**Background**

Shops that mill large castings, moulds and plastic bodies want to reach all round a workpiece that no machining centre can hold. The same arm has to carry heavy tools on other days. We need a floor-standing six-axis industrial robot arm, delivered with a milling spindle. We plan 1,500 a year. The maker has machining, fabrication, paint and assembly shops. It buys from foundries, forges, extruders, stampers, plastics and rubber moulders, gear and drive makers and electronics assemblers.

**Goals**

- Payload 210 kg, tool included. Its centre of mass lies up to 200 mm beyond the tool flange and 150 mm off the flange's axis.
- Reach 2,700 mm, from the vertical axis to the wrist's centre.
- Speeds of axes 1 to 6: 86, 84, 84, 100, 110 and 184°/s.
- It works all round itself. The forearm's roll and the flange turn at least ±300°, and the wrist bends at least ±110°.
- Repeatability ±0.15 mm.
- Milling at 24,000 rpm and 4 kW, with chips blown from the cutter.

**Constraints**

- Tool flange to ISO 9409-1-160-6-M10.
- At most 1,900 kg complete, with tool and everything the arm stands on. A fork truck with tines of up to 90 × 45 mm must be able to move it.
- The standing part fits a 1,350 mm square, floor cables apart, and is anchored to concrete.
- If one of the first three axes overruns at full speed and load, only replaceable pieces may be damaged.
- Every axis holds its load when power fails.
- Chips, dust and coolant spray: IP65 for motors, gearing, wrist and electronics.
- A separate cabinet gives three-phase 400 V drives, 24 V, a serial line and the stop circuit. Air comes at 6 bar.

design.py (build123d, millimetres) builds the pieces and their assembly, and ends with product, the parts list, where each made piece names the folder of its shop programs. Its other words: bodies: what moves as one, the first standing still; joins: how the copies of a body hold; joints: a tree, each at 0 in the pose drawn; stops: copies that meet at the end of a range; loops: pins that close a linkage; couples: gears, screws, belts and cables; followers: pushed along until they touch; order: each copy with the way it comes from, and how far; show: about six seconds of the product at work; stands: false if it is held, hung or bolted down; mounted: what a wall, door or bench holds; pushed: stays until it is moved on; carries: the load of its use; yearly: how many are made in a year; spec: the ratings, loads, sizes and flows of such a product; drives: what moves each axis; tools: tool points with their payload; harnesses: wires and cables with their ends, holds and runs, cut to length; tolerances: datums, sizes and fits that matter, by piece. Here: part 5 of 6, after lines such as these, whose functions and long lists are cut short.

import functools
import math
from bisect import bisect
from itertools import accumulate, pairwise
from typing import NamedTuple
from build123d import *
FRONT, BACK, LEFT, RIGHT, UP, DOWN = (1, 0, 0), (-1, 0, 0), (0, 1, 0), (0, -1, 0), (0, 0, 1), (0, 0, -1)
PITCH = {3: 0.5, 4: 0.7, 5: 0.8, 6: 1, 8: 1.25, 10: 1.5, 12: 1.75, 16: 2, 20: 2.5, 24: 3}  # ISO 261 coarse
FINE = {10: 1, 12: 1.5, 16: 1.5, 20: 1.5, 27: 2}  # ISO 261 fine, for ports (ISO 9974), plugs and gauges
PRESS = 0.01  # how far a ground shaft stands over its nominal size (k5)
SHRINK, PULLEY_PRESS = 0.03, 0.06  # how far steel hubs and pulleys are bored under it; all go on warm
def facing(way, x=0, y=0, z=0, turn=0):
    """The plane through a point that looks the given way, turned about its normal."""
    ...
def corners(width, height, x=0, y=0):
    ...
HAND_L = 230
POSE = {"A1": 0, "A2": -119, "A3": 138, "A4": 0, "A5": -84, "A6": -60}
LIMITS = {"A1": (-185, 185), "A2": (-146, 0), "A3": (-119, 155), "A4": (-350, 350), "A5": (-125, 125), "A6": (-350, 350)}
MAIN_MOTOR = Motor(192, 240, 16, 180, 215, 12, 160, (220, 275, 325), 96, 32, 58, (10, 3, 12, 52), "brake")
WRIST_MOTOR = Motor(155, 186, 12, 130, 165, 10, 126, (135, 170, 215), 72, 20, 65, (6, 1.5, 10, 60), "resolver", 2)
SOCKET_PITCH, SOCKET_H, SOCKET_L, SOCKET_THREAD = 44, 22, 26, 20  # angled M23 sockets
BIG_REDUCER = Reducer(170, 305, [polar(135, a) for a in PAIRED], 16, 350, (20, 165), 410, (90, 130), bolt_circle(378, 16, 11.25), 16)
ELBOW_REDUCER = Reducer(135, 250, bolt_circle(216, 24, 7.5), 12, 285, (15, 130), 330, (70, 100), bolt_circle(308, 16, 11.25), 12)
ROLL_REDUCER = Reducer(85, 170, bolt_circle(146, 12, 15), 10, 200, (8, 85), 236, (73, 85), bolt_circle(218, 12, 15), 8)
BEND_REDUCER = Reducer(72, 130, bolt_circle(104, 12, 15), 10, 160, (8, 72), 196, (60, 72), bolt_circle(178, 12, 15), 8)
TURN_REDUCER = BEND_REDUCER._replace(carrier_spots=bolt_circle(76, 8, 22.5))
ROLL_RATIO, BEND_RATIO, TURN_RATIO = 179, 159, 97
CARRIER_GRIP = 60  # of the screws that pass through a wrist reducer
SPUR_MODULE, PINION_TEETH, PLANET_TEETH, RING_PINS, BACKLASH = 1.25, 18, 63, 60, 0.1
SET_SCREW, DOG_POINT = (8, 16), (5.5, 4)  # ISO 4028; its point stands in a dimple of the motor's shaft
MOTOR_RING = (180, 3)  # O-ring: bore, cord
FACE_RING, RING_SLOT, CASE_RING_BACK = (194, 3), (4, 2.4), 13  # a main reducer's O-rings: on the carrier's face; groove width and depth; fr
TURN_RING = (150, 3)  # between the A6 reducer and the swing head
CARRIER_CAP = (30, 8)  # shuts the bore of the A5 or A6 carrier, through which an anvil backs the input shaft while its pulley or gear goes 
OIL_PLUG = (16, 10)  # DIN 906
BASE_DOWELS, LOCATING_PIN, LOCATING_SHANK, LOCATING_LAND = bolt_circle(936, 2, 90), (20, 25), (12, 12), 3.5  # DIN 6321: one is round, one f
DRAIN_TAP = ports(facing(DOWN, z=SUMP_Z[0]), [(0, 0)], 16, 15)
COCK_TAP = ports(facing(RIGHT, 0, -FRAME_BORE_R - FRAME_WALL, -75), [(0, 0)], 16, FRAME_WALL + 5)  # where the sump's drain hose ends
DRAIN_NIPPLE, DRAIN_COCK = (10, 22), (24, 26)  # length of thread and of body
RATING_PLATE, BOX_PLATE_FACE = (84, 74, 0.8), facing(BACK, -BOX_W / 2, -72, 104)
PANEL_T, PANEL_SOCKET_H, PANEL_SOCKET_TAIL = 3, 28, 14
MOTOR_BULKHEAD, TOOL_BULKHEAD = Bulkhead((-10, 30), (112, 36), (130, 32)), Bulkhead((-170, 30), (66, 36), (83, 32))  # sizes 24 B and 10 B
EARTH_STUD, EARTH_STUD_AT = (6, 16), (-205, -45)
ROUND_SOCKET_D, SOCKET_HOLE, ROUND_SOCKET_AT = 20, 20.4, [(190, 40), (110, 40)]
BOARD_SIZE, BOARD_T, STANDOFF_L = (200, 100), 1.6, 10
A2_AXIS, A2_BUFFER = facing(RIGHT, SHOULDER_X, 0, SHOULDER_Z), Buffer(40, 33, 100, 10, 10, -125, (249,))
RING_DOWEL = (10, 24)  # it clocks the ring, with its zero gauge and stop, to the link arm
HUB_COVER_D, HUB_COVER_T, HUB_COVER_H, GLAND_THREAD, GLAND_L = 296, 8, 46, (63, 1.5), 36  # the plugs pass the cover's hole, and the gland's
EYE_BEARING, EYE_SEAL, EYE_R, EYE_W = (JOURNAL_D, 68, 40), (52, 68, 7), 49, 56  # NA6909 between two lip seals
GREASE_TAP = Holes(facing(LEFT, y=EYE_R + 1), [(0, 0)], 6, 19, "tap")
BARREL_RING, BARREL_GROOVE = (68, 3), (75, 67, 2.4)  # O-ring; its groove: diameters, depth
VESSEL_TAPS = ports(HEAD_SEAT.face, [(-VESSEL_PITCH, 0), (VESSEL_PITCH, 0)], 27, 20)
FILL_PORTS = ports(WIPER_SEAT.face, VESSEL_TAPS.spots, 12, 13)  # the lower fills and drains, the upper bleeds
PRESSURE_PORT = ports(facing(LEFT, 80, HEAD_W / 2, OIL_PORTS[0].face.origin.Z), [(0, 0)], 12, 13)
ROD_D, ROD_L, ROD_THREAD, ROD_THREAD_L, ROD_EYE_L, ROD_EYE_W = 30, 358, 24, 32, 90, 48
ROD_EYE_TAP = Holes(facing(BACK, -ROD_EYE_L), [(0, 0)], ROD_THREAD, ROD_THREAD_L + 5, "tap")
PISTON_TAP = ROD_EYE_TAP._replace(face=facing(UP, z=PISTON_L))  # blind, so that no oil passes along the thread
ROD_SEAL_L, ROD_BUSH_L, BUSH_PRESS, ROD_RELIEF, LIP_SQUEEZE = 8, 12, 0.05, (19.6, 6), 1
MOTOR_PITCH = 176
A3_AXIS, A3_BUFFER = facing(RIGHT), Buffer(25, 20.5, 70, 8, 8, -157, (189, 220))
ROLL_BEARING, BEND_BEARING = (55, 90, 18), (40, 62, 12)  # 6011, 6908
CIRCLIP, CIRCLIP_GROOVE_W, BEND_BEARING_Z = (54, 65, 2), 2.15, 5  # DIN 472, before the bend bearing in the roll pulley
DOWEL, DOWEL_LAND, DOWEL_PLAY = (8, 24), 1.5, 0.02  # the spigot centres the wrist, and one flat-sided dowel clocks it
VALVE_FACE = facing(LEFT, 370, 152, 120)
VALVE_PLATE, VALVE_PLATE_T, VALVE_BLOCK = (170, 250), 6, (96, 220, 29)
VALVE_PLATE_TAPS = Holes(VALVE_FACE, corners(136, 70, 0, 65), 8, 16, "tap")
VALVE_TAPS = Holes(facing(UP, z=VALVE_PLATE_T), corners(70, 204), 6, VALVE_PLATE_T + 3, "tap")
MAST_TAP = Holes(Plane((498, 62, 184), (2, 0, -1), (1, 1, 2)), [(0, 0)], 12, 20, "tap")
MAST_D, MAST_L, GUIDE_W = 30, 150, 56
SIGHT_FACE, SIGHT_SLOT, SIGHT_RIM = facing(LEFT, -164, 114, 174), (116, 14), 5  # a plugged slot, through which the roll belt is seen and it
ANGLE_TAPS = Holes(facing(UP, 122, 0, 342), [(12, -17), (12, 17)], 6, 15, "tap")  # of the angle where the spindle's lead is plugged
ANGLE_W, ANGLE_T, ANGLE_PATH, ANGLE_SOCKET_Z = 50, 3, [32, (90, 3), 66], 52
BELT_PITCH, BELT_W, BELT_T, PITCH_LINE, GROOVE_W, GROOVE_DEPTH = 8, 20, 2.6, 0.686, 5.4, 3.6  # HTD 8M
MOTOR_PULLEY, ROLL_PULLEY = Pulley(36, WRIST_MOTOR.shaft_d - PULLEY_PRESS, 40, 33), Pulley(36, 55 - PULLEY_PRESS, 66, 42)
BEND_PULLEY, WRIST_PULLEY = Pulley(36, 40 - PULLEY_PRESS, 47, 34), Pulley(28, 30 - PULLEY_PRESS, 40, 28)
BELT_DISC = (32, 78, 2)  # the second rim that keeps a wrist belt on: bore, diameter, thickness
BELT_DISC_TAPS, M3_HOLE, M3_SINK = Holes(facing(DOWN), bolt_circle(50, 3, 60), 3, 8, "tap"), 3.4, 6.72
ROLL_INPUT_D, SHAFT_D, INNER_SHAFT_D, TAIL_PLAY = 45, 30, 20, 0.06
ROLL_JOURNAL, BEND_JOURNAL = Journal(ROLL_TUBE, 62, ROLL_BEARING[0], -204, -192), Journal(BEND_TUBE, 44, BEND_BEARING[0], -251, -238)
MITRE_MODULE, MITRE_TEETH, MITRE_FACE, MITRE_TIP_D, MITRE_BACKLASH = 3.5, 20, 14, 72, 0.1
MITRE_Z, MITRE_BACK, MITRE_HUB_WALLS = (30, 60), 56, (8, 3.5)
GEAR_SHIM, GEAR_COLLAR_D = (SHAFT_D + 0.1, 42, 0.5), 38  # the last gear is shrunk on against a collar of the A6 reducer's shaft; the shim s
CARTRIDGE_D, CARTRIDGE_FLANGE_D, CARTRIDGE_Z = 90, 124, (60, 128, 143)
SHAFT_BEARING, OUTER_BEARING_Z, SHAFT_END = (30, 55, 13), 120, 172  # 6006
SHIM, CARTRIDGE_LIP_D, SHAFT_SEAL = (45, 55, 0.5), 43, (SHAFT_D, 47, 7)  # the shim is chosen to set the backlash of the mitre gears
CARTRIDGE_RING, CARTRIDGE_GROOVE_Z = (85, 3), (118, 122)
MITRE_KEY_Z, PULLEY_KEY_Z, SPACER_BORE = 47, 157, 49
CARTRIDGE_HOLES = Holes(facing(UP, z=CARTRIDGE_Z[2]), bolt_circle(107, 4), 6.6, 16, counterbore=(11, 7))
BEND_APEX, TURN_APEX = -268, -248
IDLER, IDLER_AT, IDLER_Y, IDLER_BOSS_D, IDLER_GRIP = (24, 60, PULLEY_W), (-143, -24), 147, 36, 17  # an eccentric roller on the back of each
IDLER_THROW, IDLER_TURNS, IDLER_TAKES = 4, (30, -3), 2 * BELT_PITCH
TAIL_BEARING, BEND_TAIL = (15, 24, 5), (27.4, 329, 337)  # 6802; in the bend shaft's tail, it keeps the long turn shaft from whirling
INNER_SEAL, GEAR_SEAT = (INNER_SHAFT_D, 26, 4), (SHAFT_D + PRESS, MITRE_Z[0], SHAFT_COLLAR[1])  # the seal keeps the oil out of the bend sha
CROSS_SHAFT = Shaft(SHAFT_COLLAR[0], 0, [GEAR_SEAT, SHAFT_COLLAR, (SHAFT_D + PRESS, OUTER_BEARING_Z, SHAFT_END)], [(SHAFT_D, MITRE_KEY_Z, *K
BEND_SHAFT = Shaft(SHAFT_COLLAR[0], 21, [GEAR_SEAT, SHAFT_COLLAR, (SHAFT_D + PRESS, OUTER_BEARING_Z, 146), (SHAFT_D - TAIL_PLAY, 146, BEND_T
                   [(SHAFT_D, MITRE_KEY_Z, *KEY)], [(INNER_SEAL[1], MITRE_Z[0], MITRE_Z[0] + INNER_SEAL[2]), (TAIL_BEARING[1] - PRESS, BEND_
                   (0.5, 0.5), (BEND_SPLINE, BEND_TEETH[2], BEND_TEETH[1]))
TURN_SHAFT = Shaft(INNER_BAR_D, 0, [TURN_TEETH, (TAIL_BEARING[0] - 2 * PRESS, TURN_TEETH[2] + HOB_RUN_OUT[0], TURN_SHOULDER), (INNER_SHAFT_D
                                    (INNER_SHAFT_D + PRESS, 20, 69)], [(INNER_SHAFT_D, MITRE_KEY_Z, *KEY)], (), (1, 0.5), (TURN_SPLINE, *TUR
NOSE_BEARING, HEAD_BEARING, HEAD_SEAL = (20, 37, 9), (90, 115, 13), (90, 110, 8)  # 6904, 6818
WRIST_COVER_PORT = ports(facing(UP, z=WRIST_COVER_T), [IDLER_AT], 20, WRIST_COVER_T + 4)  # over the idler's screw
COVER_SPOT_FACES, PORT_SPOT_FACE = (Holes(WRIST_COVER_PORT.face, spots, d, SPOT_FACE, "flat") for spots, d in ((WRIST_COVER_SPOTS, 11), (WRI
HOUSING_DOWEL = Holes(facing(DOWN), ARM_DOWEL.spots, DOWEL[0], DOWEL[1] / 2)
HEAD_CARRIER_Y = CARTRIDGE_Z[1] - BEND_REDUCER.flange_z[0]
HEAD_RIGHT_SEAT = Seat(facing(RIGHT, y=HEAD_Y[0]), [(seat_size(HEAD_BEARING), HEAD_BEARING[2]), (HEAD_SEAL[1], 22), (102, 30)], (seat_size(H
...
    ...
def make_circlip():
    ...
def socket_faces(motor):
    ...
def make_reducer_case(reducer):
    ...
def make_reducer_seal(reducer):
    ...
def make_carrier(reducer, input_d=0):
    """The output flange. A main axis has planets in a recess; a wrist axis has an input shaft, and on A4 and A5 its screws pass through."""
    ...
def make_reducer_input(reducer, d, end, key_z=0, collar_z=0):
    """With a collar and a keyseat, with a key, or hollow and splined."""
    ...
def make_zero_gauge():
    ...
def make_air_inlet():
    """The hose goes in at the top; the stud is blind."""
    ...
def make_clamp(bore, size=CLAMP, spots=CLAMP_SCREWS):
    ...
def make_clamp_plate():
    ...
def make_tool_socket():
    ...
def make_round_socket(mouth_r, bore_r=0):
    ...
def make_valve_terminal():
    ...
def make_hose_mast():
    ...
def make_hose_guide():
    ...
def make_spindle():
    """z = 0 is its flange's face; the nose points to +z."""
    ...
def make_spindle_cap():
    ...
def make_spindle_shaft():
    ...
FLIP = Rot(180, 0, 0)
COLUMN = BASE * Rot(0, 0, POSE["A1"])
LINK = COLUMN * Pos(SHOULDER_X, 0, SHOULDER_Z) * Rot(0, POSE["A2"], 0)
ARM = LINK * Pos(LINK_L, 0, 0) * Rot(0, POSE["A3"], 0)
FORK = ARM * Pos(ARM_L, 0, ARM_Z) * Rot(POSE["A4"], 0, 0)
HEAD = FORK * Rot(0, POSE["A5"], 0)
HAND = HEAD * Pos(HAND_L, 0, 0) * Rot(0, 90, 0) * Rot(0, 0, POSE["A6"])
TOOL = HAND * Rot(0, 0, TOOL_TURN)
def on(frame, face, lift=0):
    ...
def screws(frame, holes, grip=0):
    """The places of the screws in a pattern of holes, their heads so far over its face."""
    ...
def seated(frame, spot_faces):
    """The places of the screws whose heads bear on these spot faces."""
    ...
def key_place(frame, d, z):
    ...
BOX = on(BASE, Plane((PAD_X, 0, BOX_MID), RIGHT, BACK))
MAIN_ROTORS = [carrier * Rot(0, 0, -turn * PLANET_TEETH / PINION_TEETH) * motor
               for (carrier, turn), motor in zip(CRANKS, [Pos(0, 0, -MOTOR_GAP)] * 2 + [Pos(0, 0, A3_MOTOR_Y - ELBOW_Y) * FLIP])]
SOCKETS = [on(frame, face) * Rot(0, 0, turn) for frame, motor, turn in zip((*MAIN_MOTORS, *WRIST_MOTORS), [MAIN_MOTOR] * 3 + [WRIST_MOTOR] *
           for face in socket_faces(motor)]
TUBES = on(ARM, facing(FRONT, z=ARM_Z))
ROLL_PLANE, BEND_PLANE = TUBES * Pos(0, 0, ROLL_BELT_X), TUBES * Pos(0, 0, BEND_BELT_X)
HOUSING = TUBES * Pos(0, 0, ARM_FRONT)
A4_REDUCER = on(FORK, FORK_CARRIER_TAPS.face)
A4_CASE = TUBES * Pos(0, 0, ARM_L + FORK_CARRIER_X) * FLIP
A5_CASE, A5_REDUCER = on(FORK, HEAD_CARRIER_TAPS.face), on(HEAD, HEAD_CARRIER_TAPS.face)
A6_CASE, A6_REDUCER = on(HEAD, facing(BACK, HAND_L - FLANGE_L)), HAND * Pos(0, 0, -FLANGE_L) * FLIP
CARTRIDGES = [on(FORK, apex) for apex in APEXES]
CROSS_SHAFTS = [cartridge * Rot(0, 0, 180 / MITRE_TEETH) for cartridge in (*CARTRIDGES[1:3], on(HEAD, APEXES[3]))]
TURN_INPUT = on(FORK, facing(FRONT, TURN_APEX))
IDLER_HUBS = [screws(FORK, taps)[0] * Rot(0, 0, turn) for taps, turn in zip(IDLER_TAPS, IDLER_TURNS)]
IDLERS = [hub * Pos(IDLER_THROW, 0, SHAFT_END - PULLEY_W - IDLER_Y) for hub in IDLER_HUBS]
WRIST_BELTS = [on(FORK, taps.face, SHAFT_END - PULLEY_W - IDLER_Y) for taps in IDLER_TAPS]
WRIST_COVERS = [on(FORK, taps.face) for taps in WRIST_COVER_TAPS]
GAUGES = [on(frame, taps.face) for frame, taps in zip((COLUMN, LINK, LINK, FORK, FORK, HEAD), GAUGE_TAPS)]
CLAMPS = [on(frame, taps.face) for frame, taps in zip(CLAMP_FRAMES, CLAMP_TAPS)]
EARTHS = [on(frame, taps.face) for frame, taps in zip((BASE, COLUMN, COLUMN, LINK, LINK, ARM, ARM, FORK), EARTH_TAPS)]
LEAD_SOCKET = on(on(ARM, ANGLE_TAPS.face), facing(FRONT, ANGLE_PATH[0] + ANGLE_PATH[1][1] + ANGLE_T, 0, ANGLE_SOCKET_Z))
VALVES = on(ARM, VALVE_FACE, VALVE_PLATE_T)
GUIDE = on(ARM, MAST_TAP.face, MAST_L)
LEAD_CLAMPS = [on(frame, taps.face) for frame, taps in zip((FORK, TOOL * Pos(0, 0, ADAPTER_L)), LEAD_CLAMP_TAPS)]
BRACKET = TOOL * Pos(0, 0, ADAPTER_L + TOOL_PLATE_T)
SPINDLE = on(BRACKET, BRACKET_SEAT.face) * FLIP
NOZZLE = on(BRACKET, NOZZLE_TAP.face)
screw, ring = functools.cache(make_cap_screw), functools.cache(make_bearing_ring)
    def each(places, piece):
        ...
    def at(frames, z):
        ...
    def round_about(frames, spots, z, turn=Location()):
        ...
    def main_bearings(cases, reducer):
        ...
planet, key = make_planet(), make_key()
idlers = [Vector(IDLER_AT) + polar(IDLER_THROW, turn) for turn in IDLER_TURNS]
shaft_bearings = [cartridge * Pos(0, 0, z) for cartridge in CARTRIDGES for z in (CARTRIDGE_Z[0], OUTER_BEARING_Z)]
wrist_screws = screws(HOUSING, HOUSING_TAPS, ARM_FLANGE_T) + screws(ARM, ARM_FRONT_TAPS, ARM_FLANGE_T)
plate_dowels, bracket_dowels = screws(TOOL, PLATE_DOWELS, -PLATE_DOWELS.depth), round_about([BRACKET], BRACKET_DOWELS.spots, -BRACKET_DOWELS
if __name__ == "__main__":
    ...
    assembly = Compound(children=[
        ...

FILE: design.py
        ROLL_PLANE * Pos(0, 0, BEND_BEARING_Z) * ring(BEND_BEARING, False),  # Bend bearing outer-1
        ROLL_PLANE * Pos(0, 0, BEND_BEARING_Z - CIRCLIP[2]) * make_circlip(),  # Circlip-1
        *each([key_place(TUBES, journal.d, journal.key_z) for journal in (ROLL_JOURNAL, BEND_JOURNAL)], key),  # Tube key
        HOUSING * make_wrist_housing(),  # Wrist housing-1
        *each(wrist_screws, make_ring(10.5, 20, 2)),  # Wrist washer
        *each(at(wrist_screws, 2), screw(10, 50)),  # Wrist screw
        *each([*screws(HOUSING, HOUSING_DOWEL, -HOUSING_DOWEL.depth), plate_dowels[1], bracket_dowels[1]], make_diamond_dowel(*DOWEL)),  # Diamond dowel
        A4_CASE * make_reducer_case(ROLL_REDUCER),  # Roll reducer case-1
        A4_REDUCER * make_carrier(ROLL_REDUCER, ROLL_INPUT_D - TAIL_PLAY),  # Roll reducer carrier-1
        A4_CASE * make_reducer_seal(ROLL_REDUCER),  # Roll reducer seal-1
        *main_bearings([A4_CASE], ROLL_REDUCER),  # Roll reducer bearing
        A4_CASE * make_reducer_input(ROLL_REDUCER, ROLL_INPUT_D - TAIL_PLAY, 129),  # Roll reducer input-1
        *each(round_about([A4_CASE], ROLL_REDUCER.case_spots, ROLL_REDUCER.length), screw(8, 30)),  # Roll case screw
        *each(round_about([A4_REDUCER], ROLL_REDUCER.carrier_spots, CARRIER_GRIP), screw(10, 80)),  # Roll carrier screw
        FORK * make_fork(),  # Fork-1
        *each(CARTRIDGES, make_cartridge()),  # Cartridge
        *each(CARTRIDGES, make_spacer()),  # Spacer
        *each(at(CARTRIDGES, OUTER_BEARING_Z + SHAFT_BEARING[2]), make_ring(SHIM[0], SHIM[1] - 0.2, SHIM[2])),  # Shim
        *each(at(CARTRIDGES, CARTRIDGE_Z[2] - SHAFT_SEAL[2]), make_lip_seal(SHAFT_SEAL[1], SHAFT_SEAL[0], SHAFT_SEAL[2])),  # Shaft seal
        *each(at(CARTRIDGES, sum(CARTRIDGE_GROOVE_Z) / 2), make_o_ring(*CARTRIDGE_RING)),  # Cartridge O-ring
        *each(shaft_bearings, ring(SHAFT_BEARING, True)),  # Shaft bearing inner
        *each(shaft_bearings, ring(SHAFT_BEARING, False)),  # Shaft bearing outer
        *each(round_about(CARTRIDGES, CARTRIDGE_HOLES.spots, CARTRIDGE_Z[2] - CARTRIDGE_HOLES.counterbore[1]), screw(6, 20)),  # Cartridge screw
        CARTRIDGES[0] * make_shaft(BEND_SHAFT),  # Bend shaft-1
        CARTRIDGES[0] * Pos(0, 0, BEND_SHAFT.sockets[1][1]) * ring(TAIL_BEARING, True),  # Tail bearing inner-1
        CARTRIDGES[0] * Pos(0, 0, BEND_SHAFT.sockets[1][1]) * ring(TAIL_BEARING, False),  # Tail bearing outer-1
        CARTRIDGES[0] * Pos(0, 0, MITRE_Z[0]) * make_lip_seal(INNER_SEAL[1], INNER_SEAL[0], INNER_SEAL[2]),  # Inner seal-1
        TURN_INPUT * make_shaft(TURN_SHAFT),  # Turn shaft-1
        *each(CROSS_SHAFTS, make_shaft(CROSS_SHAFT)),  # Cross shaft
        *each([CARTRIDGES[0], on(HEAD, facing(FRONT))], make_mitre_gear(SHAFT_D - SHRINK)),  # Mitre gear
        *each(CROSS_SHAFTS, make_mitre_gear(SHAFT_D - SHRINK, -1)),  # Cross mitre gear
        on(HEAD, facing(FRONT, MITRE_Z[1])) * make_ring(*GEAR_SHIM),  # Gear shim-1
        key_place(on(HEAD, facing(FRONT)), SHAFT_D, MITRE_KEY_Z) * key,  # Gear key-1
        TURN_INPUT * make_mitre_gear(INNER_SHAFT_D - SHRINK),  # Turn mitre gear-1
        *each([key_place(frame, *seat[:2]) for frame, shaft in zip((CARTRIDGES[0], *CROSS_SHAFTS, TURN_INPUT), (BEND_SHAFT, *[CROSS_SHAFT] * 3, TURN_SHAFT)) for seat in shaft.keyseats], key),  # Shaft key
        TURN_INPUT * Pos(0, 0, MITRE_Z[1]) * ring(NOSE_BEARING, True),  # Nose bearing inner-1
        TURN_INPUT * Pos(0, 0, MITRE_Z[1]) * ring(NOSE_BEARING, False),  # Nose bearing outer-1
        *each([frame * Pos(0, 0, SHAFT_END) * FLIP for frame in (*CROSS_SHAFTS, on(FORK, facing(LEFT)))], make_pulley(WRIST_PULLEY)),  # Wrist pulley
        WRIST_BELTS[0] * make_belt(WRIST_PULLEY, -BEND_APEX, idlers[0]),  # Bend belt-1
        WRIST_BELTS[1] * make_belt(WRIST_PULLEY, -TURN_APEX, idlers[1]),  # Turn belt-1
        *each(IDLER_HUBS, make_idler_hub()),  # Idler hub
        *each(IDLERS, ring(IDLER, False)),  # Idler roller
        *each(at(IDLER_HUBS, IDLER_GRIP), screw(8, 35)),  # Idler screw
        *each(at(CROSS_SHAFTS[:2], SHAFT_END), make_belt_disc()),  # Belt disc
        *each(round_about(CROSS_SHAFTS[:2], BELT_DISC_TAPS.spots, SHAFT_END + BELT_DISC[2]), make_sunk_screw(3, 8, M3_SINK)),  # Disc screw
        *each(WRIST_COVERS, make_wrist_cover()),  # Wrist cover
        *each([place for cover in WRIST_COVERS for place in seated(cover, COVER_SPOT_FACES)], screw(6, 18)),  # Wrist cover screw
        *each([seated(cover, PORT_SPOT_FACE)[0] for cover in WRIST_COVERS], make_hexagon_screw(WRIST_COVER_PORT.d, 6, 22, 3)),  # Cover plug
        A5_CASE * make_reducer_case(BEND_REDUCER),  # Bend reducer case-1
        A5_REDUCER * make_carrier(BEND_REDUCER, SHAFT_D),  # Bend reducer carrier-1
        A5_CASE * make_reducer_seal(BEND_REDUCER),  # Bend reducer seal-1
        *main_bearings([A5_CASE], BEND_REDUCER),  # Bend reducer bearing
        A5_CASE * make_reducer_input(BEND_REDUCER, SHAFT_D + PRESS, SHAFT_END - HEAD_CARRIER_Y, PULLEY_KEY_Z - HEAD_CARRIER_Y),  # Bend reducer input-1
        *each(round_about([A5_CASE], BEND_REDUCER.case_spots, BEND_REDUCER.length), screw(8, 30)),  # Bend case screw
        *each(round_about([A5_REDUCER], BEND_REDUCER.carrier_spots, CARRIER_GRIP), screw(10, 80)),  # Bend carrier screw
        HEAD * make_swing_head(),  # Swing head-1
        on(HEAD, HEAD_RIGHT_SEAT.face) * FLIP * ring(HEAD_BEARING, True),  # Head bearing inner-1
        on(HEAD, HEAD_RIGHT_SEAT.face) * FLIP * ring(HEAD_BEARING, False),  # Head bearing outer-1
        on(HEAD, HEAD_RIGHT_SEAT.face, -HEAD_RIGHT_SEAT.steps[1][1]) * make_lip_seal(HEAD_SEAL[1], HEAD_SEAL[0], HEAD_SEAL[2]),  # Head seal-1
        on(HEAD, HEAD_CASE_TAPS.face, RING_SLOT[1] / 2) * make_o_ring(*TURN_RING),  # Head O-ring-1
        A6_CASE * make_reducer_case(TURN_REDUCER),  # Turn reducer case-1
        A6_REDUCER * make_carrier(TURN_REDUCER, SHAFT_D),  # Turn reducer carrier-1
        *each([A6_REDUCER * FLIP, A5_REDUCER * FLIP], make_sealing_cap(*CARRIER_CAP)),  # Carrier cap
        A6_CASE * make_reducer_seal(TURN_REDUCER),  # Turn reducer seal-1
        *main_bearings([A6_CASE], TURN_REDUCER),  # Turn reducer bearing
        A6_CASE * make_reducer_input(TURN_REDUCER, SHAFT_D + PRESS, *(HAND_L - FLANGE_L - x for x in (MITRE_Z[0], MITRE_KEY_Z, MITRE_Z[1] + GEAR_SHIM[2]))),  # Turn reducer input-1
        *each(round_about([A6_CASE], TURN_REDUCER.case_spots, TURN_REDUCER.flange_z[0], FLIP), screw(8, 30)),  # Turn case screw
        HAND * make_tool_flange(),  # Tool flange-1
        *each(screws(HAND, FLANGE_HOLES, -FLANGE_HOLES.counterbore[1]), screw(10, 30)),  # Flange screw
        *each(round_about([HAND], FLANGE_DOWEL.spots, -FLANGE_DOWEL.depth, Rot(0, 0, 90)), make_diamond_dowel(FLANGE_DOWEL.d, DOWEL[1])),  # Flange dowel

        TOOL * make_adapter(),  # Adapter-1
        on(TOOL, ADAPTER_PORT.face) * make_tool_socket(),  # Tool socket-1
        *each(screws(TOOL, TOOL_SOCKET_TAPS, TOOL_SOCKET_FLANGE[1]), screw(3, 10)),  # Tool socket screw
        *each([plate_dowels[0], bracket_dowels[0]], make_dowel(*DOWEL)),  # Tool dowel
        *each(screws(TOOL, ADAPTER_HOLES, -ADAPTER_HOLES.counterbore[1]), screw(10, 60)),  # Adapter screw
        TOOL * Pos(0, 0, ADAPTER_L) * make_tool_plate(),  # Tool plate-1
        *each(screws(TOOL, ADAPTER_TAPS, TOOL_PLATE_T - TOOL_PLATE_HOLES.counterbore[1]), screw(10, 35)),  # Tool plate screw
        BRACKET * make_spindle_bracket(),  # Spindle bracket-1
        *each(seated(BRACKET, BRACKET_SPOT_FACES), screw(10, 40)),  # Bracket screw
        NOZZLE * make_air_inlet(),  # Air inlet-1
        SPINDLE * make_spindle(),  # Spindle stator-1
        SPINDLE * make_spindle_cap(),  # Spindle cap-1
        SPINDLE * make_spindle_shaft(),  # Spindle rotor-1
        *each(screws(BRACKET, BRACKET_TAPS, 10), screw(6, 20)),  # Spindle screw
        SPINDLE * Pos(0, 0, SPINDLE_NOSE + 10) * make_dowel(*CUTTER),  # Cutter-1
        on(ARM, VALVE_FACE) * make_valve_plate(),  # Valve plate-1
        *each(screws(ARM, VALVE_PLATE_TAPS, VALVE_PLATE_T), screw(8, 18)),  # Valve plate screw
        VALVES * make_valve_terminal(),  # Valve terminal-1
        *each(round_about([VALVES], VALVE_TAPS.spots, VALVE_BLOCK[2]), screw(6, 35)),  # Valve screw
        on(ARM, MAST_TAP.face) * make_hose_mast(),  # Hose mast-1
        GUIDE * make_hose_guide(),  # Hose guide-1
        on(ARM, ANGLE_TAPS.face) * make_socket_angle(),  # Socket angle-1
        *each(screws(ARM, ANGLE_TAPS, ANGLE_T), screw(6, 16)),  # Angle screw
        LEAD_SOCKET * make_round_socket(13),  # Lead socket-1
        *each(CLAMPS[:2], make_clamp(TRUNK_D)),  # Trunk clamp
        *each(CLAMPS[2:5], make_clamp(BRANCH_D)),  # Branch clamp
        CLAMPS[5] * make_clamp(TWIG_D),  # Arm clamp-1
        *each(round_about([CLAMPS[0], *CLAMPS[2:]], CLAMP_SCREWS, CLAMP[2]), screw(6, 60)),  # Clamp screw
        CLAMPS[1] * Pos(0, 0, CLAMP[2]) * make_clamp_plate(),  # Clamp plate-1
        *each(screws(COLUMN, HANGER_HOLES), screw(6, 70)),  # Hanger screw
        *each(EARTHS, make_ring(6.4, 12, 1.6)),  # Link earth washer
        *each(at(EARTHS, 1.6), screw(6, 12)),  # Link earth screw
        *each(LEAD_CLAMPS, make_clamp(CONDUIT_D, LEAD_CLAMP, LEAD_CLAMP_SCREWS)),  # Lead clamp
        *each(round_about(LEAD_CLAMPS, LEAD_CLAMP_SCREWS, LEAD_CLAMP[2]), screw(6, 50)),  # Lead clamp screw
        *each(GAUGES, make_zero_gauge()),  # Gauge cartridge
    ])


# ---- The product ----
def point(frame, x=0, y=0, z=0):
    return [round(v, 3) for v in (frame * Pos(x, y, z)).position]


def way(frame, direction=UP):
    return [round(v, 6) for v in ((frame * Pos(direction)).position - frame.position).normalized()]


def copies(name, count, batch=1):
    """The names of the batch-th set of so many copies."""
    return [f"{name}-{(batch - 1) * count + k + 1}" for k in range(count)]


def parts(unit, number, *names):
    return [f"{unit} {name}-{number}" for name in names]


def made(name, material, finish, *threads):
    return name, {"folder": name.lower().replace(" ", "_"), "material": material, "finish": finish, **({"threads": list(threads)} if threads else {})}


def bought(name, what, material, finish, grams, *threads):
    return name, {"bought": what, "material": material, "finish": finish, "grams": grams, **({"threads": list(threads)} if threads else {})}


def thread(d, start, end, male=False, pitch=None, face=Plane.XY, spot=(0, 0)):
    return {"male": male, "d": d, "pitch": pitch or PITCH[d], "from": point(face.location, *spot, start), "to": point(face.location, *spot, end)}


def port_thread(d, length):
    return thread(d, 0, -length, True, FINE[d])


def motor_pieces(unit, what, motor, grams):
    sockets = [thread(SOCKET_THREAD, 0, -10, pitch=1.5, face=face) for face in socket_faces(motor)]
    return [bought(f"{unit} {name}", what, "steel", "steel" if name == "rotor" else BLACK, mass, *(sockets if name == motor.sockets_on else ())) for name, mass in zip(MOTOR_PARTS, grams)]


def reducer_pieces(unit, what, reducer, **grams):
    tapped = [] if reducer in (ROLL_REDUCER, BEND_REDUCER) else [thread(reducer.carrier_screw, 0, 2 * reducer.carrier_screw, spot=spot) for spot in reducer.carrier_spots]
    looks = {"case": ("steel", "blackened steel"), **dict.fromkeys(("seal", *REDUCER_RINGS), ("rubber NBR", "black rubber"))}
    grams |= dict.fromkeys(REDUCER_RINGS * (unit in TWO_STAGE), 8)
    return [bought(f"{unit} {name}", what, *looks.get(name, ("hardened steel", "steel")), mass, *(tapped if name == "carrier" else ())) for name, mass in grams.items()]


def reducer_case(unit, number=1):
    return [*parts(unit, number, "case", "seal", *REDUCER_RINGS[:unit in TWO_STAGE]), *copies(f"{unit} bearing", 2, number)]


def whole_reducer(unit, number=1):
    inner = [*copies(f"{unit} planet", 3, number), *copies(f"{unit} disc", 2, number), f"{unit} face O-ring-{number}"] if unit in TWO_STAGE else [f"{unit} input-1"]
    return [*reducer_case(unit, number), f"{unit} carrier-{number}", *inner]


def bearing_pieces(name, what, grams):
    return [bought(f"{name} bearing {side}", what, "bearing steel 100Cr6", "steel", round(grams * share)) for side, share in (("inner", 0.4), ("outer", 0.6))]


def rings(name, number=1):
    return parts(f"{name} bearing", number, "inner", "outer")


def put(names, frame=None, direction=UP, travel=80):
    step = {"put": [names] if isinstance(names, str) else names}
    return step if frame is None else {**step, "from": way(frame, direction), "travel": travel}


def into_box(names, lift):
    return {"put": names, "path": [[0, 0, lift], [170 * v for v in way(BOX)]]}


def group(name, *steps):
    return {"group": name, "steps": list(steps)}


def hinge(name, parent, frame, axis=UP, moves=None, **more):
    return {"name": name, "type": "hinge", "on": parent, "moves": moves or name, "at": point(frame), "axis": way(frame, axis), **more}


def main_axis(name, parent, moves, frame, axis):
    return hinge(name, parent, frame, axis, moves, range=[limit - POSE[name] for limit in LIMITS[name]])


def couple(follows, drive, between, **more):
    return {"follows": follows, "drive": drive, "between": between, **more}


def motor_steps(unit, number, frame, pinion, travel):
    """A motor gets its sockets and its pinion, pulley or tube, goes into its seat and is screwed down."""
    first = 2 * number - 1 + 6 * (unit == "Wrist motor")
    return [group(f"{unit} {number}", put(parts(unit, number, *MOTOR_PARTS)), put(pinion, frame),
                  *([put(f"Pinion screw-{number}", MAIN_ROTORS[number - 1], BACK)] if unit == "Main motor" else []),
                  *(put(f"Motor socket-{k}", SOCKETS[k - 1]) for k in (first, first + 1))),
            *([put(f"Motor O-ring-{number}", frame, DOWN, travel)] if unit == "Main motor" else []),
            put(f"@{unit} {number}", frame, DOWN, travel), put(copies(f"{unit} screw", 4, number), frame, DOWN, travel)]


def shaft_keys(number):
    """The bend shaft has one key, a cross shaft two."""
    return [f"Shaft key-{k}" for k in (2 * number - 2, 2 * number - 1) if k]


def stop_steps(cup, cap, places):
    return [put(f"{name}-{k}", place, UP, 120) for k, place in enumerate(places, 1) for name in (cup, f"{cup} screw", cap)]


def stop_set(cup, cap, count):
    return [*copies(cup, count), *copies(f"{cup} screw", count), *copies(cap, count)]


def earth_set(*numbers):
    return [name for number in numbers for name in parts("Link earth", number, "washer", "screw")]


def earth_steps(*numbers):
    return [put(name, EARTHS[number - 1], UP, 100) for number in numbers for name in earth_set(number)]


def hub_steps(number):
    """A hub's earth wire is screwed on. Its cover slides down the harness."""
    return [*earth_steps(number + 3), put(f"Hub cover-{number}", LINK, RIGHT), put([*copies("Hub cover screw", 6, number), f"Gland-{number}"], LINK, RIGHT, 30)]


def cartridge_steps(number, shaft, frame):
    """Shaft and bearings are pressed into a cartridge by the outer ring. The mitre gear follows, with the shaft's end on the anvil, and all goes into the fork."""
    gear_key, *pulley_keys = shaft_keys(number)
    return [group(f"shaft {number}", put(shaft), put(rings("Shaft", 2 * number), frame, UP, 230), put(f"Spacer-{number}", frame, DOWN, 120),
                  put(rings("Shaft", 2 * number - 1), frame, DOWN), put(f"Shim-{number}", frame, UP, 220), put(f"Cartridge-{number}", frame, UP, 290),
                  put(gear_key, frame, FRONT), put(MITRES[number - 1], frame, DOWN), put(f"Shaft seal-{number}", frame, UP, 220),
                  *(put(key, frame, FRONT) for key in pulley_keys), put(f"Cartridge O-ring-{number}", frame, DOWN, 120),
                  *([put(rings("Tail"), frame), put("Inner seal-1", frame, DOWN)] if number == 1 else [])),
            put(f"@shaft {number}", frame, UP, 460), put(copies("Cartridge screw", 4, number), frame, UP, 120)]


ORANGE, BLACK, DARK = "#d9501c paint", "#1b1b1d paint", "#38383a paint"
IRON, CAST_ALLOY, ALLOY, GEAR_STEEL, TEMPERED, C45 = "ductile iron", "aluminium A356", "aluminium 6061-T6", "case-hardening steel 16MnCr5", "alloy steel 42CrMo4", "steel C45"
MOTOR_PARTS, MOTOR_CASE = ("stator", "rotor", "brake", "resolver"), ("stator", "brake", "resolver")
TWO_STAGE, REDUCER_RINGS = ("Main reducer", "Elbow reducer"), ("case O-ring", "face O-ring")
PLANET_COPIES = [*copies("Main reducer planet", 6), *copies("Elbow reducer planet", 3)]
PLANET_NAMES = [f"A{axis} planet {k}" for axis in (1, 2, 3) for k in (1, 2, 3)]
DISC_COPIES = [*copies("Main reducer disc", 4), *copies("Elbow reducer disc", 2)]
DISC_NAMES = [f"A{axis} disc {k}" for axis in (1, 2, 3) for k in (1, 2)]
OUTPUTS = [("Main reducer carrier-1", -RING_PINS), ("Main reducer case-2", RING_PINS), ("Elbow reducer case-1", -RING_PINS)]
CARRIERS, PINIONS = [*copies("Main reducer carrier", 2), "Elbow reducer carrier-1"], [*copies("Main pinion", 2), "Elbow pinion-1"]
WRIST_SHAFTS = ["Bend shaft-1", *copies("Cross shaft", 3)]
MITRES = ["Mitre gear-1", *copies("Cross mitre gear", 3), "Mitre gear-2"]
# Class 12.9, all with thread locker, as are the wrist's buffers and the piston rod's ends; the wrist covers, the connector box and its panel go on with sealant
CAP_SCREWS = {"Box screw": "M8x16", "Board screw": "M3x6", "Panel screw": "M6x10", "Socket screw": "M4x10", "Base case screw": "M16x65", "Main carrier screw": "M16x75",
              "Shoulder case screw": "M16x75", "Cable cover screw": "M8x16", "Main motor screw": "M12x35", "Hub cover screw": "M6x20", "Keeper screw": "M12x35", "Foot screw": "M12x40",
              "Head screw": "M12x80", "Elbow case screw": "M12x55", "Elbow carrier screw": "M12x40", "Hood screw": "M8x20", "Wrist motor screw": "M10x30", "Wrist screw": "M10x50",
              "Roll case screw": "M8x30", "Roll carrier screw": "M10x80", "Cartridge screw": "M6x20", "Wrist cover screw": "M6x18", "Bend case screw": "M8x30",
              "Bend carrier screw": "M10x80", "Turn case screw": "M8x30", "Flange screw": "M10x30", "Adapter screw": "M10x60", "Tool plate screw": "M10x35",
              "Bracket screw": "M10x40", "Spindle screw": "M6x20", "Valve plate screw": "M8x18", "Valve screw": "M6x35", "Clamp screw": "M6x60", "Crush tube screw": "M6x12",
              "Wall screw": "M8x10", "Board cover screw": "M4x10", "Bond screw": "M8x16", "Pin screw": "M8x25", "Strap screw": "M8x16", "Retainer screw": "M6x16",
              "Idler screw": "M8x35", "Tool socket screw": "M3x10", "Lead clamp screw": "M6x50", "Crush cup screw": "M10x25", "Elbow crush cup screw": "M8x20",
              "Angle screw": "M6x16", "Hanger screw": "M6x70", "Link earth screw": "M6x12"}
SPINDLE_UNIT = "milling spindle motor 400 V 4 kW 24000 rpm with fan and ER25 collet"
IDLER_UNIT = "eccentric belt tensioner roller 60x23 on sealed bearings"

PIECES = dict([
    made("Floor frame", "cast iron", ORANGE), made("Base", IRON, BLACK), made("Stop slider", "aluminium 7075-T6", "aluminium"),
    made("Connector box", "steel DC01", ORANGE), made("Connector panel", "steel DC01", BLACK), made("Resolver board", "FR4", "green plastic"),
    made("Column", IRON, ORANGE), made("Cable cover", "structural steel S355", DARK), made("Main pinion", GEAR_STEEL, "steel"), made("Elbow pinion", GEAR_STEEL, "steel"),
    made("Link arm", IRON, ORANGE), made("Stop ring", IRON, ORANGE), *(made(name, "aluminium 6063-T6", "aluminium") for name in ("Crush tube", "Crush cup", "Elbow crush cup")),
    made("Hub cover", CAST_ALLOY, ORANGE, thread(GLAND_THREAD[0], HUB_COVER_H, HUB_COVER_H - 10, pitch=GLAND_THREAD[1])),
    made("Pivot pin", TEMPERED, "blackened steel"), made("Keeper", "mild steel S235", "blackened steel"),
    made("Cylinder foot", IRON, BLACK), made("Barrel", "structural steel S355", BLACK), made("Cylinder head", C45, BLACK),
    made("Piston", "cast iron", "steel", thread(ROD_THREAD, 0, -PISTON_TAP.depth, face=PISTON_TAP.face)),
    made("Piston rod", TEMPERED, "chrome", thread(ROD_THREAD, -ROD_RELIEF[1], -ROD_THREAD_L, True), thread(ROD_THREAD, ROD_L + ROD_RELIEF[1], ROD_L + ROD_THREAD_L, True)),
    made("Rod eye", IRON, BLACK, thread(ROD_THREAD, 0, -ROD_EYE_TAP.depth, face=ROD_EYE_TAP.face)),
    made("Arm housing", CAST_ALLOY, ORANGE), made("Hood", "foam", "#2e2d2d plastic"),
    *(made(f"{name} pulley", "aluminium 7075-T6", "aluminium") for name in ("Motor", "Roll", "Bend", "Wrist")),
    *(made(name, "structural steel S355", "steel") for name in ("Roll tube", "Bend tube", "Turn tube", "Roll journal", "Bend journal")),
    *(made(f"{name} coupling", GEAR_STEEL, "steel") for name in ("Roll", "Bend", "Turn")),
    *(made(name, C45, "steel") for name in ("Bend shaft", "Turn shaft", "Cross shaft", "Spacer")),
    made("Wrist housing", CAST_ALLOY, ORANGE), made("Fork", CAST_ALLOY, ORANGE), made("Wrist cover", CAST_ALLOY, ORANGE), made("Swing head", CAST_ALLOY, ORANGE),
    made("Cartridge", "aluminium 7075-T6", "aluminium"), made("Tool flange", TEMPERED, "steel"),
    made("Adapter", ALLOY, "aluminium"),
    made("Belt disc", "steel DC01", "zinc steel"), made("Tool plate", ALLOY, DARK), made("Spindle bracket", CAST_ALLOY, ORANGE), made("Valve plate", "mild steel S235", "zinc steel"),
    made("Board cover", "ABS V0", "black plastic"), made("Guard strap", "mild steel S235", DARK), made("Retainer", "mild steel S235", "zinc steel"),
    made("Socket angle", "mild steel S235", "zinc steel"),
    *((name, {"bought": f"ISO4762 {size}", "finish": "blackened steel"}) for name, size in CAP_SCREWS.items()),
    ("Base bolt", {"bought": "ISO4017 M24x55"}),
    ("Disc screw", {"bought": "ISO10642 M3x8"}), ("Earth screw", {"bought": "ISO4017 M10x20"}), ("Earth washer", {"bought": "ISO7089 M10"}),
    ("Ring dowel", {"bought": "ISO2338 {}x{}".format(*RING_DOWEL)}), ("Clinch nut", {"bought": "CLINCH M6"}), ("Standoff", {"bought": f"STANDOFF M3x{STANDOFF_L}"}),
    ("Cover nut", {"bought": "CLINCH M4"}), ("Earth stud", {"bought": "STUD M{}x{}".format(*EARTH_STUD)}), ("Stud washer", {"bought": "ISO7089 M6"}), ("Stud nut", {"bought": "ISO4032 M6"}),
    ("Link earth washer", {"bought": "ISO7089 M6"}), ("Bond washer", {"bought": "ISO7089 M8"}), ("Wrist washer", {"bought": "ISO7089 M10"}), ("Tool dowel", {"bought": "ISO2338 {}x{}".format(*DOWEL)}),
    *(bought(name, f"straight diamond locating pin {d}x{DOWEL[1]}, head f7, press-fit shank", "hardened steel", "steel", grams)
      for name, d, grams in (("Diamond dowel", DOWEL[0], 8), ("Flange dowel", FLANGE_DOWEL.d, 12))),
    *((f"{name} O-ring", {"bought": "ORING {}x{}".format(*size), "material": "rubber NBR"})
      for name, size in (("Motor", MOTOR_RING), ("Barrel", BARREL_RING), ("Cartridge", CARTRIDGE_RING), ("Head", TURN_RING))),
    *motor_pieces("Main motor", "AC servo motor 400 V 5 kW, 27 Nm at standstill, 80 Nm peak, 3000 rpm, with 24 V brake and resolver", MAIN_MOTOR, (15000, 6000, 3000, 1000)),
    *motor_pieces("Wrist motor", "AC servo motor 400 V 2.8 kW, 9 Nm at standstill, 27 Nm peak, 3000 rpm, with 24 V brake and resolver", WRIST_MOTOR, (7500, 2800, 1500, 700)),
    *reducer_pieces("Main reducer", "two-stage cycloidal reducer 7000 Nm, 210:1, with angular-contact main bearings", BIG_REDUCER, case=33000, carrier=46000, seal=200, planet=1100, disc=5800, bearing=2500),
    *reducer_pieces("Elbow reducer", "two-stage cycloidal reducer 4900 Nm, 210:1, with angular-contact main bearings", ELBOW_REDUCER, case=15500, carrier=22000, seal=150, planet=1100, disc=3600, bearing=1300),
    *reducer_pieces("Roll reducer", f"hollow-shaft cycloidal reducer 1400 Nm, {ROLL_RATIO}:1, with main bearings, sealed and greased", ROLL_REDUCER, case=5700, carrier=12000, seal=80, input=800, bearing=420),
    *reducer_pieces("Bend reducer", f"cycloidal reducer 1200 Nm, {BEND_RATIO}:1, with main bearings, sealed and greased", BEND_REDUCER, case=4000, carrier=6200, seal=60, input=800, bearing=210),
    *reducer_pieces("Turn reducer", f"cycloidal reducer 1000 Nm, {TURN_RATIO}:1, with main bearings", TURN_REDUCER, case=4000, carrier=6500, seal=60, input=900, bearing=210),
    *bearing_pieces("Eye", "needle roller bearing NA6909 45x68x40", 500), *bearing_pieces("Roll", "ball bearing 6011-2RS C4 55x90x18", 390),
    *bearing_pieces("Bend", "ball bearing 6908-2RS C4 40x62x12", 115), *bearing_pieces("Shaft", "ball bearing 6006-2RS C4 30x55x13", 115),
    *bearing_pieces("Nose", "ball bearing 6904-2RS C4 20x37x9", 38), *bearing_pieces("Head", "ball bearing 6818-2RS C4 90x115x13", 280),
    *bearing_pieces("Tail", "ball bearing 6802-2RS C3 15x24x5", 8),
    *(bought(name, f"spiral mitre gear of a matched pair, module {MITRE_MODULE}, {MITRE_TEETH} teeth, {hand} hand, case-hardened, ground and crowned, bore {bore} with keyway", GEAR_STEEL, "steel", grams)
      for name, hand, bore, grams in (("Mitre gear", "right", SHAFT_D, 410), ("Cross mitre gear", "left", SHAFT_D, 410), ("Turn mitre gear", "right", INNER_SHAFT_D, 420))),
    *(bought(name, "locating pin DIN 6321 {} {}x{}".format(form, *LOCATING_PIN), "hardened steel", "steel", grams) for name, form, grams in (("Base dowel", "B", 70), ("Flat-sided dowel", "C", 46))),
    *(bought(name, "parallel key DIN 6885-3 A 6x4x20", "steel", "steel", 4) for name in ("Tube key", "Shaft key", "Gear key")),
    *(bought(name, f"toothed belt HTD {2 * centres + pulley.teeth * BELT_PITCH + IDLER_TAKES * (pulley == WRIST_PULLEY)}-8M-{BELT_W}", "rubber CR", "black rubber", 85)
      for name, centres, pulley in (("Arm belt", MOTOR_PITCH, MOTOR_PULLEY), ("Bend belt", -BEND_APEX, WRIST_PULLEY), ("Turn belt", -TURN_APEX, WRIST_PULLEY))),
    bought("Motor socket", "angled M23 socket, turnable, M20x1.5", "brass", "nickel", 90, thread(SOCKET_THREAD, 0, -8, True, 1.5)),
    *(bought(name, f"heavy-duty bulkhead socket {size}, crimp insert of {poles} poles and earth, 500 V 16 A, with a multiple earth terminal", "aluminium", "grey paint", grams,
             *(thread(4, 0, 8, spot=spot) for spot in corners(*socket.screws)))
      for name, size, poles, grams, socket in (("Power socket", "24 B", 46, 300, MOTOR_BULKHEAD), ("Tool power socket", "10 B", 18, 190, TOOL_BULKHEAD))),
    bought("Tool socket", "M23 hybrid socket with square flange, 3 crimp poles 630 V, earth and a 4 mm air way", "brass", "nickel", 70),
    *(bought(name, what, "brass", "nickel", 60, thread(ROUND_SOCKET_D, 0, -PANEL_SOCKET_TAIL, True, 1.5))
      for name, what in (("Data socket", "M23 panel socket, 12 poles, M20x1.5"), ("Air coupling", "bulkhead push-in coupling M20x1.5"), ("Lead socket", "M23 panel socket, 3 poles 630 V and earth, M20x1.5"))),
    bought("Socket nut", "lock nut M20x1.5", "brass", "nickel", 6, thread(ROUND_SOCKET_D, 0, 4, pitch=1.5)),
    bought("Eye bolt", "lifting eye DIN 580 M16", "steel", "zinc steel", 280, thread(16, 0, -27, True)),
    bought("Boss cap", "ribbed blanking cap 50", "rubber EPDM", "black rubber", 70), bought("Carrier cap", "gearbox sealing cap VK {}x{}".format(*CARRIER_CAP), "rubber NBR", "black rubber", 5),
    bought("Blanking plug", "sealing expander 6", "aluminium", "aluminium", 0.5), bought("Vent filter", "sintered bronze vent 7x10", "bronze", "bronze", 3.5),
    *(bought(name, f"polyurethane push-in buffer {size.d}x{size.cap}, 95 Shore A", "TPU", "black rubber", grams) for name, size, grams in (("Buffer", A2_BUFFER, 24), ("Elbow buffer", A3_BUFFER, 7))),
    bought("Wrist buffer", "polyurethane stop buffer {}x{}, 95 Shore A, M8 stud".format(*A5_BUFFER), "TPU", "black rubber", 80, thread(A5_BUFFER_STUD[0], 0, -A5_BUFFER_STUD[1], True)),
    bought("Seam bead", "bead of silicone seam sealer", "silicone", "black rubber", 6), bought("Sight plug", "oblong blanking plug {}x{}".format(*SIGHT_SLOT), "rubber EPDM", "black rubber", 28),
    bought("Rating plate", "self-adhesive blank rating plate {}x{}".format(*RATING_PLATE), "aluminium", "aluminium", 13),
    bought("Pinion screw", "set screw with dog point ISO 4028 M{}x{}".format(*SET_SCREW), "steel", "blackened steel", 4, thread(SET_SCREW[0], 0, DOG_POINT[1] - SET_SCREW[1], True)),
    bought("Idler hub", IDLER_UNIT, "steel", "steel", 150), bought("Idler roller", IDLER_UNIT, "steel", "zinc steel", 220),
    ("Circlip", {"bought": "circlip for bores DIN 472 62x2", "material": "spring steel", "finish": "blackened steel", "grams": 12, "flexible": True}),
    bought("Shim", "shim ring DIN 988 45x55x0.5", "steel", "steel", 3), bought("Gear shim", "shim ring DIN 988 30x42x0.5", "steel", "steel", 3),
    *(bought(name, "radial shaft seal {}x{}x{}".format(*size), rubber, "black rubber", grams) for name, size, rubber, grams in (
        ("Eye seal", EYE_SEAL, "rubber NBR", 18), ("Shaft seal", SHAFT_SEAL, "rubber FKM", 14), ("Inner seal", INNER_SEAL, "rubber NBR", 2), ("Head seal", HEAD_SEAL, "rubber NBR", 45))),
    bought("Grease nipple", "grease nipple DIN 71412 A M6", "steel", "zinc steel", 4, thread(GREASE_TAP.d, 0, -5.5, True)),
    bought("Fill coupling", "screw test coupling 400 bar, self-closing, with cap, M12x1.5 stud with sealing ring", "steel", "zinc steel", 70, port_thread(FILL_PORTS.d, 10)),
    bought("Cover gasket", "self-adhesive closed-cell EPDM foam tape 6x3", "foam", "black rubber", 2), bought("Grommet", "sealing grommet for a 10 mm hole and 5 to 6 mm cable", "rubber EPDM", "black rubber", 0.7),
    bought("Gland", "split cable gland M63x1.5: body, insert and nut in halves", "PA6", "black plastic", 120, thread(GLAND_THREAD[0], 0, -9, True, GLAND_THREAD[1])),
    bought("Rod bush", "bronze guide bush 30x40x12", "bronze", "bronze", 58), bought("Rod seal", "hydraulic rod seal 30x38x8", "rubber NBR", "black rubber", 5),
    bought("Rod wiper", "cased rod wiper 30x40x5", "rubber NBR", "black rubber", 8),
    bought("Piston seal", "hydraulic piston seal 60x50x8", "rubber NBR", "black rubber", 9), bought("Pinion seal", "radial shaft seal 30x47x7", "rubber NBR", "black rubber", 14),
    bought("Accumulator", "hydraulic bladder accumulator 2.5 l, nitrogen, 330 bar, with bursting disc, M27x2 stud with sealing ring", "steel", BLACK, 9000, port_thread(VESSEL_TAPS.d, 16)),
    bought("Pressure gauge", "pressure gauge 50 mm, 250 bar, M12x1.5 with sealing ring", "stainless steel 304", "steel", 120, port_thread(PRESSURE_PORT.d, 10)),
    bought("Oil plug", "magnetic taper plug DIN 906 M16x1.5, coated with sealant", "steel", "zinc steel", 13, port_thread(*OIL_PLUG)),
    bought("Cover plug", "blanking screw M20x1.5 with sealing ring", "brass", ORANGE, 20, port_thread(WRIST_COVER_PORT.d, 6)),
    bought("Drain nipple", "hose fitting with taper thread M16x1.5, for hose 12", "steel", "zinc steel", 45, port_thread(DRAIN_TAP.d, DRAIN_NIPPLE[0])),
    bought("Drain coupling", "self-sealing bulkhead coupling M16x1.5, for hose 12", "steel", "zinc steel", 70, port_thread(COCK_TAP.d, DRAIN_COCK[0])),
    bought("Hood washer", "wide washer ISO 7093 M8", "steel", "blackened steel", 6), bought("Hood sleeve", "spacer sleeve 8.4x12x7", "steel", "zinc steel", 3),
    bought("Spindle stator", SPINDLE_UNIT, "aluminium", "#55575a paint", 12000), bought("Spindle cap", SPINDLE_UNIT, "aluminium", "aluminium", 900),
    bought("Spindle rotor", SPINDLE_UNIT, "steel", "blackened steel", 5000), bought("Cutter", "HSS end mill 12x80", "tool steel", "steel", 70),
    bought("Air inlet", "blow nozzle, 2 mm jet on a bent tube, push-in port for hose 6, M10x1 stud", "brass", "black plastic", 90, port_thread(NOZZLE_TAP.d, 10)),
    bought("Valve terminal", "valve terminal, 6 solenoid valves 24 V 1 W", "aluminium", "#7d8085 paint", 2200),
    bought("Hose mast", "dress-pack post 150 mm, M12", "steel", BLACK, 400, thread(12, 0, -16, True), thread(10, MAST_L, MAST_L - 16)),
    bought("Hose guide", "dress-pack clamp, M10", "PP", "#16785a plastic", 110, thread(10, 0, -14, True)),
    *(bought(name, f"split cable clamp DIN 3015, {bore} mm", "PA6", "black plastic", 80) for name, bore in (("Trunk clamp", TRUNK_D), ("Branch clamp", BRANCH_D), ("Arm clamp", TWIG_D))),
    bought("Lead clamp", f"split cable clamp DIN 3015, {CONDUIT_D} mm", "PA6", "black plastic", 45),
    bought("Clamp plate", "tapped clamp plate DIN 3015, M6", "steel", "zinc steel", 95, *(thread(6, 0, CLAMP_PLATE_T, spot=spot) for spot in CLAMP_SCREWS)),
    bought("Gauge cartridge", "zero gauge cartridge with sprung pin and cap, M10x1", "stainless steel 304", "steel", 30, port_thread(GAUGE_THREAD, 10)),
])


def motor_case(unit, number):
    return [*parts(unit, number, *MOTOR_CASE), *copies(f"{unit} screw", 4, number), *copies("Motor socket", 2, number + 3 * (unit == "Wrist motor"))]


def gear_shaft(number):
    return [WRIST_SHAFTS[number - 1], MITRES[number - 1], *shaft_keys(number), *copies("Shaft bearing inner", 2, number)]


def pin_set(number):
    return [*(f"{name}-{number}" for name in ("Pivot pin", "Eye bearing inner", "Keeper", "Keeper screw")), *copies("Pin screw", 6, number)]


def eye_set(number):
    return [f"Eye bearing outer-{number}", *copies("Eye seal", 2, number), f"Grease nipple-{number}"]


BODIES = {
    "base": ["Floor frame-1", "Base-1"],
    "stop slider": ["Stop slider-1"],
    "column": ["Column-1", "Cable cover-1", "Boss cap-1", *copies("Oil plug", 3), "Trunk clamp-2", *CARRIERS[:2], *copies("Main carrier screw", 24),
               *copies("Main reducer face O-ring", 2), *stop_set("Crush cup", "Buffer", 2), "Clamp plate-1", *copies("Hanger screw", 2), "Rating plate-2", *earth_set(2, 3),
               *copies("Cable cover screw", 3), *copies("Eye bolt", 2), *motor_case("Main motor", 1), *motor_case("Main motor", 2), *copies("Motor O-ring", 2),
               *pin_set(1), *copies("Branch clamp", 2), *copies("Clamp screw", 6)[2:], "Gauge cartridge-1"],
    "link arm": ["Link arm-1", "Stop ring-1", "Ring dowel-1", *reducer_case("Main reducer", 2), *copies("Shoulder case screw", 16), *copies("Hub cover", 2), *copies("Hub cover screw", 12),
                 *copies("Gland", 2), *pin_set(2), CARRIERS[2], *copies("Elbow carrier screw", 24), "Elbow reducer face O-ring-1", *earth_set(4, 5),
                 *copies("Oil plug", 2, 3), "Gauge cartridge-2", "Gauge cartridge-3"],
    "cylinder": ["Cylinder foot-1", "Barrel-1", "Cylinder head-1", *copies("Foot screw", 4), *copies("Head screw", 4), "Barrel O-ring-1", "Rod bush-1", "Rod seal-1", "Rod wiper-1",
                 *copies("Accumulator", 2), "Pressure gauge-1", "Oil plug-4", "Oil plug-11", *copies("Fill coupling", 2), "Guard strap-1", *copies("Strap screw", 2), *eye_set(1)],
    "piston": ["Piston-1", "Piston seal-1", "Piston rod-1", "Rod eye-1", *eye_set(2)],
    "forearm": ["Arm housing-1", *reducer_case("Elbow reducer"), *copies("Elbow case screw", 16), "Pinion seal-1", *motor_case("Main motor", 3), "Motor O-ring-3",
                *stop_set("Elbow crush cup", "Elbow buffer", 4), *earth_set(6, 7), "Sight plug-1", "Socket angle-1", *copies("Angle screw", 2), "Lead socket-1", "Socket nut-3",
                "Retainer-1", *copies("Retainer screw", 4), *copies("Wrist washer", 16), *copies("Blanking plug", 12), *copies("Vent filter", 4), *copies("Hood sleeve", 3),
                "Hood-1", *copies("Hood washer", 3), *copies("Hood screw", 3), *(name for k in (1, 2, 3) for name in motor_case("Wrist motor", k)),
                *copies("Arm belt", 2), "Roll bearing outer-1", "Wrist housing-1", *copies("Wrist screw", 16), "Diamond dowel-1", *reducer_case("Roll reducer"),
                *copies("Roll case screw", 12), "Valve plate-1", *copies("Valve plate screw", 4), "Valve terminal-1", *copies("Valve screw", 4), "Hose mast-1", "Hose guide-1",
                "Branch clamp-3", "Arm clamp-1", *copies("Clamp screw", 10)[6:]],
    "fork": ["Fork-1", "Roll reducer carrier-1", *copies("Roll carrier screw", 12), *copies("Cartridge", 4), *copies("Spacer", 4), *copies("Shaft bearing outer", 8),
             *copies("Cartridge screw", 16), "Nose bearing outer-1", "Bend belt-1", "Turn belt-1", *copies("Wrist cover", 2), *copies("Wrist cover screw", 18),
             *reducer_case("Bend reducer"), *copies("Bend case screw", 12), "Head bearing inner-1", "Gauge cartridge-4", "Gauge cartridge-5", *copies("Blanking plug", 4, 4),
             *(name for kind in ("Shim", "Shaft seal", "Cartridge O-ring") for name in copies(kind, 4)), *copies("Oil plug", 2, 4), "Lead clamp-1", *copies("Wrist buffer", 4), *earth_set(8),
             *(name for kind in ("Idler hub", "Idler screw", "Cover plug", "Lead clamp screw") for name in copies(kind, 2))],
    "bend idler": ["Idler roller-1"],
    "turn idler": ["Idler roller-2"],
    "swing head": ["Swing head-1", "Bend reducer carrier-1", "Carrier cap-2", *copies("Bend carrier screw", 12), "Head bearing outer-1", *reducer_case("Turn reducer"),
                   *copies("Turn case screw", 12), "Gauge cartridge-6", "Head seal-1", "Head O-ring-1", *copies("Oil plug", 2, 5)],
    "flange": ["Tool flange-1", "Turn reducer carrier-1", *copies("Flange screw", 8), "Flange dowel-1", "Adapter-1", "Tool socket-1", *copies("Adapter screw", 6), "Tool plate-1",
               *copies("Tool plate screw", 6), "Spindle bracket-1", *copies("Bracket screw", 4), "Air inlet-1", "Spindle stator-1", "Spindle cap-1", *copies("Spindle screw", 6),
               *copies("Tool socket screw", 4), *copies("Tool dowel", 2), "Diamond dowel-2", "Diamond dowel-3", "Carrier cap-1", "Lead clamp-2", *copies("Lead clamp screw", 2, 2)],
    "spindle": ["Spindle rotor-1", "Cutter-1"],
    **{name: [copy] for name, copy in zip(PLANET_NAMES + DISC_NAMES, PLANET_COPIES + DISC_COPIES)},
    **{f"A{k} rotor": [f"Main motor rotor-{k}", PINIONS[k - 1], f"Pinion screw-{k}"] for k in (1, 2, 3)},
    **{f"A{k + 3} rotor": [f"Wrist motor rotor-{k}", f"Motor pulley-{k}"] for k in (1, 2)},
    # Each tube and the wrist shaft that it drives turn as one; the spline lets them slide apart
    "roll tube": [*parts("Roll", 1, "tube", "journal", "coupling", "pulley"), "Tube key-1", "Roll bearing inner-1", "Bend bearing outer-1", "Circlip-1", "Roll reducer input-1"],

    "bend tube": [*parts("Bend", 1, "tube", "journal", "coupling", "pulley"), "Tube key-2", "Bend bearing inner-1", *gear_shaft(1), "Tail bearing outer-1", "Inner seal-1"],
    "bend cross shaft": [*gear_shaft(2), "Wrist pulley-1", "Belt disc-1", *copies("Disc screw", 3)],
    "bend input": ["Bend reducer input-1", "Wrist pulley-4"],
    "A6 rotor": ["Wrist motor rotor-3", *parts("Turn", 1, "tube", "coupling", "shaft", "mitre gear"), "Shaft key-8", "Nose bearing inner-1", "Tail bearing inner-1"],
    "turn cross shaft": [*gear_shaft(3), "Wrist pulley-2", "Belt disc-2", *copies("Disc screw", 3, 2)],
    "turn axle": [*gear_shaft(4), "Wrist pulley-3"],
    "turn input": ["Turn reducer input-1", MITRES[4], "Gear shim-1", "Gear key-1"],
}
